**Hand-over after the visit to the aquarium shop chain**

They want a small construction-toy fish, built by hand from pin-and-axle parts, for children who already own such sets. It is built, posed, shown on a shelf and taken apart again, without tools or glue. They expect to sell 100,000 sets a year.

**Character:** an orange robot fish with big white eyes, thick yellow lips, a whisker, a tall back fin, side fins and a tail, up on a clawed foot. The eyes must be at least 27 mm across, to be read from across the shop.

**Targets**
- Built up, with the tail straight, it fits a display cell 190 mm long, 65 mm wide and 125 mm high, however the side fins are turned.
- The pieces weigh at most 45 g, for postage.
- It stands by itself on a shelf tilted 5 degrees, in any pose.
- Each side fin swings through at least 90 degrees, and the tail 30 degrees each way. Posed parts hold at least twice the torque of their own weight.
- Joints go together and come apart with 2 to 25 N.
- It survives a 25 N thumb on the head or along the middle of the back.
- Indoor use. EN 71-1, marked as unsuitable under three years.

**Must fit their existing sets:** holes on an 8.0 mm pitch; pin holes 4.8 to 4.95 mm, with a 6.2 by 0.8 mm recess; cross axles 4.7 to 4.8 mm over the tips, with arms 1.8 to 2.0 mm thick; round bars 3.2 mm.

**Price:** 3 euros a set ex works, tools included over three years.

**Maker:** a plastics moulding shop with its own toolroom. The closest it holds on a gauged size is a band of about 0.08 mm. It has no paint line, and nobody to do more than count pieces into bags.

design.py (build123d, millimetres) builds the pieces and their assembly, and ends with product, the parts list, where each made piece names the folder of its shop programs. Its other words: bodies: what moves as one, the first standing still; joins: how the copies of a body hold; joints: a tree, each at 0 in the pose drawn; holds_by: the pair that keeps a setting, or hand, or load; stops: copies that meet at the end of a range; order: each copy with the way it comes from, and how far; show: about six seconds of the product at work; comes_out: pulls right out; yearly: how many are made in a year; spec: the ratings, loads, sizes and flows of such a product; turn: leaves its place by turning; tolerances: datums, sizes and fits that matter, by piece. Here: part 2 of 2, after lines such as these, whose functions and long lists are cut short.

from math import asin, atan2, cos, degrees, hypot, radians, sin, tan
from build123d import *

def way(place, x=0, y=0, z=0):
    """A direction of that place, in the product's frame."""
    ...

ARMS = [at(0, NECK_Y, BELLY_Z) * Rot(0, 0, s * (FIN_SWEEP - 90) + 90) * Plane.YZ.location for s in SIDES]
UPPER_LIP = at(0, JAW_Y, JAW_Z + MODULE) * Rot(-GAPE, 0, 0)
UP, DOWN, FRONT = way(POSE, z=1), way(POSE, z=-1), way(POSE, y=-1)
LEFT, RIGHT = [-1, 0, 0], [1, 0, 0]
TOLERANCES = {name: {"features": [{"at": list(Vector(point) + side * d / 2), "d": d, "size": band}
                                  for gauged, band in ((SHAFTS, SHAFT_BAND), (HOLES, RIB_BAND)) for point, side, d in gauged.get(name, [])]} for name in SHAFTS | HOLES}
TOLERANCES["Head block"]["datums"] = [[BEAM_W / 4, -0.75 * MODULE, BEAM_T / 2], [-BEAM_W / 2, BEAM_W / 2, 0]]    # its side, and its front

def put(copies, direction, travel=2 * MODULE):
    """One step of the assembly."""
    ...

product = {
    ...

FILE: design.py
    "order": [
        {"put": ["Three-way hub-1"]},
        put("Long axle-2", UP), put("Cross connector-1", UP, 28), put("Mouth block-1", UP, 28), put("Long axle-1", DOWN, 24),
        put("Lip-1", FRONT, 24), put("Middle axle-1", RIGHT, 28), put("Whisker-1", DOWN, 32), put("Mouth corner-1, Mouth corner-2", UP),
        put("Lip-2", way(UPPER_LIP, z=1)), put("Middle axle-2", RIGHT, 28),
        {"group": "spine", "steps": [{"put": ["Cross connector-2"]}, put("Short axle-3, Short axle-4", RIGHT), put("Axle pin-3", UP)]},
        {"group": "keel", "steps": [{"put": ["Lower fin-1"]}, put("Short axle-5, Short axle-6", RIGHT)]},
        put("Short axle-1, Short axle-2", RIGHT), put("Spine beam-1", LEFT), put("@keel", RIGHT), put("@spine", RIGHT), put("Spine beam-2", RIGHT),
        put("Head block-1", UP), put("Middle axle-3, Middle axle-4, Eye axle-1", RIGHT, 32),
        put("Round spacer-1, Elbow connector-1, Round spacer-3", LEFT, 24), put("Round spacer-2, Elbow connector-2, Round spacer-4", RIGHT, 24),
        put("Eye dish-1", LEFT), put("Pupil-1", LEFT), put("Eye dish-2", RIGHT), put("Pupil-2", RIGHT),
        *[put(f"{piece}-{k}", way(arm, z=1)) for k, arm in enumerate(ARMS, 1) for piece in ("Sleeve", "Axle pin", "Side fin")],
        put("Bar-1", UP), put("Blade-1", UP), put("Tail beam-1", UP), put("Bar-2", UP), put("Blade-2", UP),
        put("Foot-1", DOWN)],

    "show": [*[{"move": {"left fin": 60 * s, "right fin": 60 * s, "tail": -35 * s, "tail fin.turn": -25 * s}, "seconds": 1.5} for s in (1, -1, 1)],
             {"move": {"left fin": 0, "right fin": 0, "tail": 0, "tail fin.turn": 0}, "seconds": 1.5}],
    "tolerances": TOLERANCES,
    "spec": {"size": [53, None, 113], "grams": 35, "use": "toy",    # not for children under three: it comes apart into small pieces
             "loads": [{"on": copy, "newtons": 25, "way": DOWN} for copy in ("Head block-1", "Tail beam-1", "Lower fin-1")]},    # a thumb that pushes a piece home
}
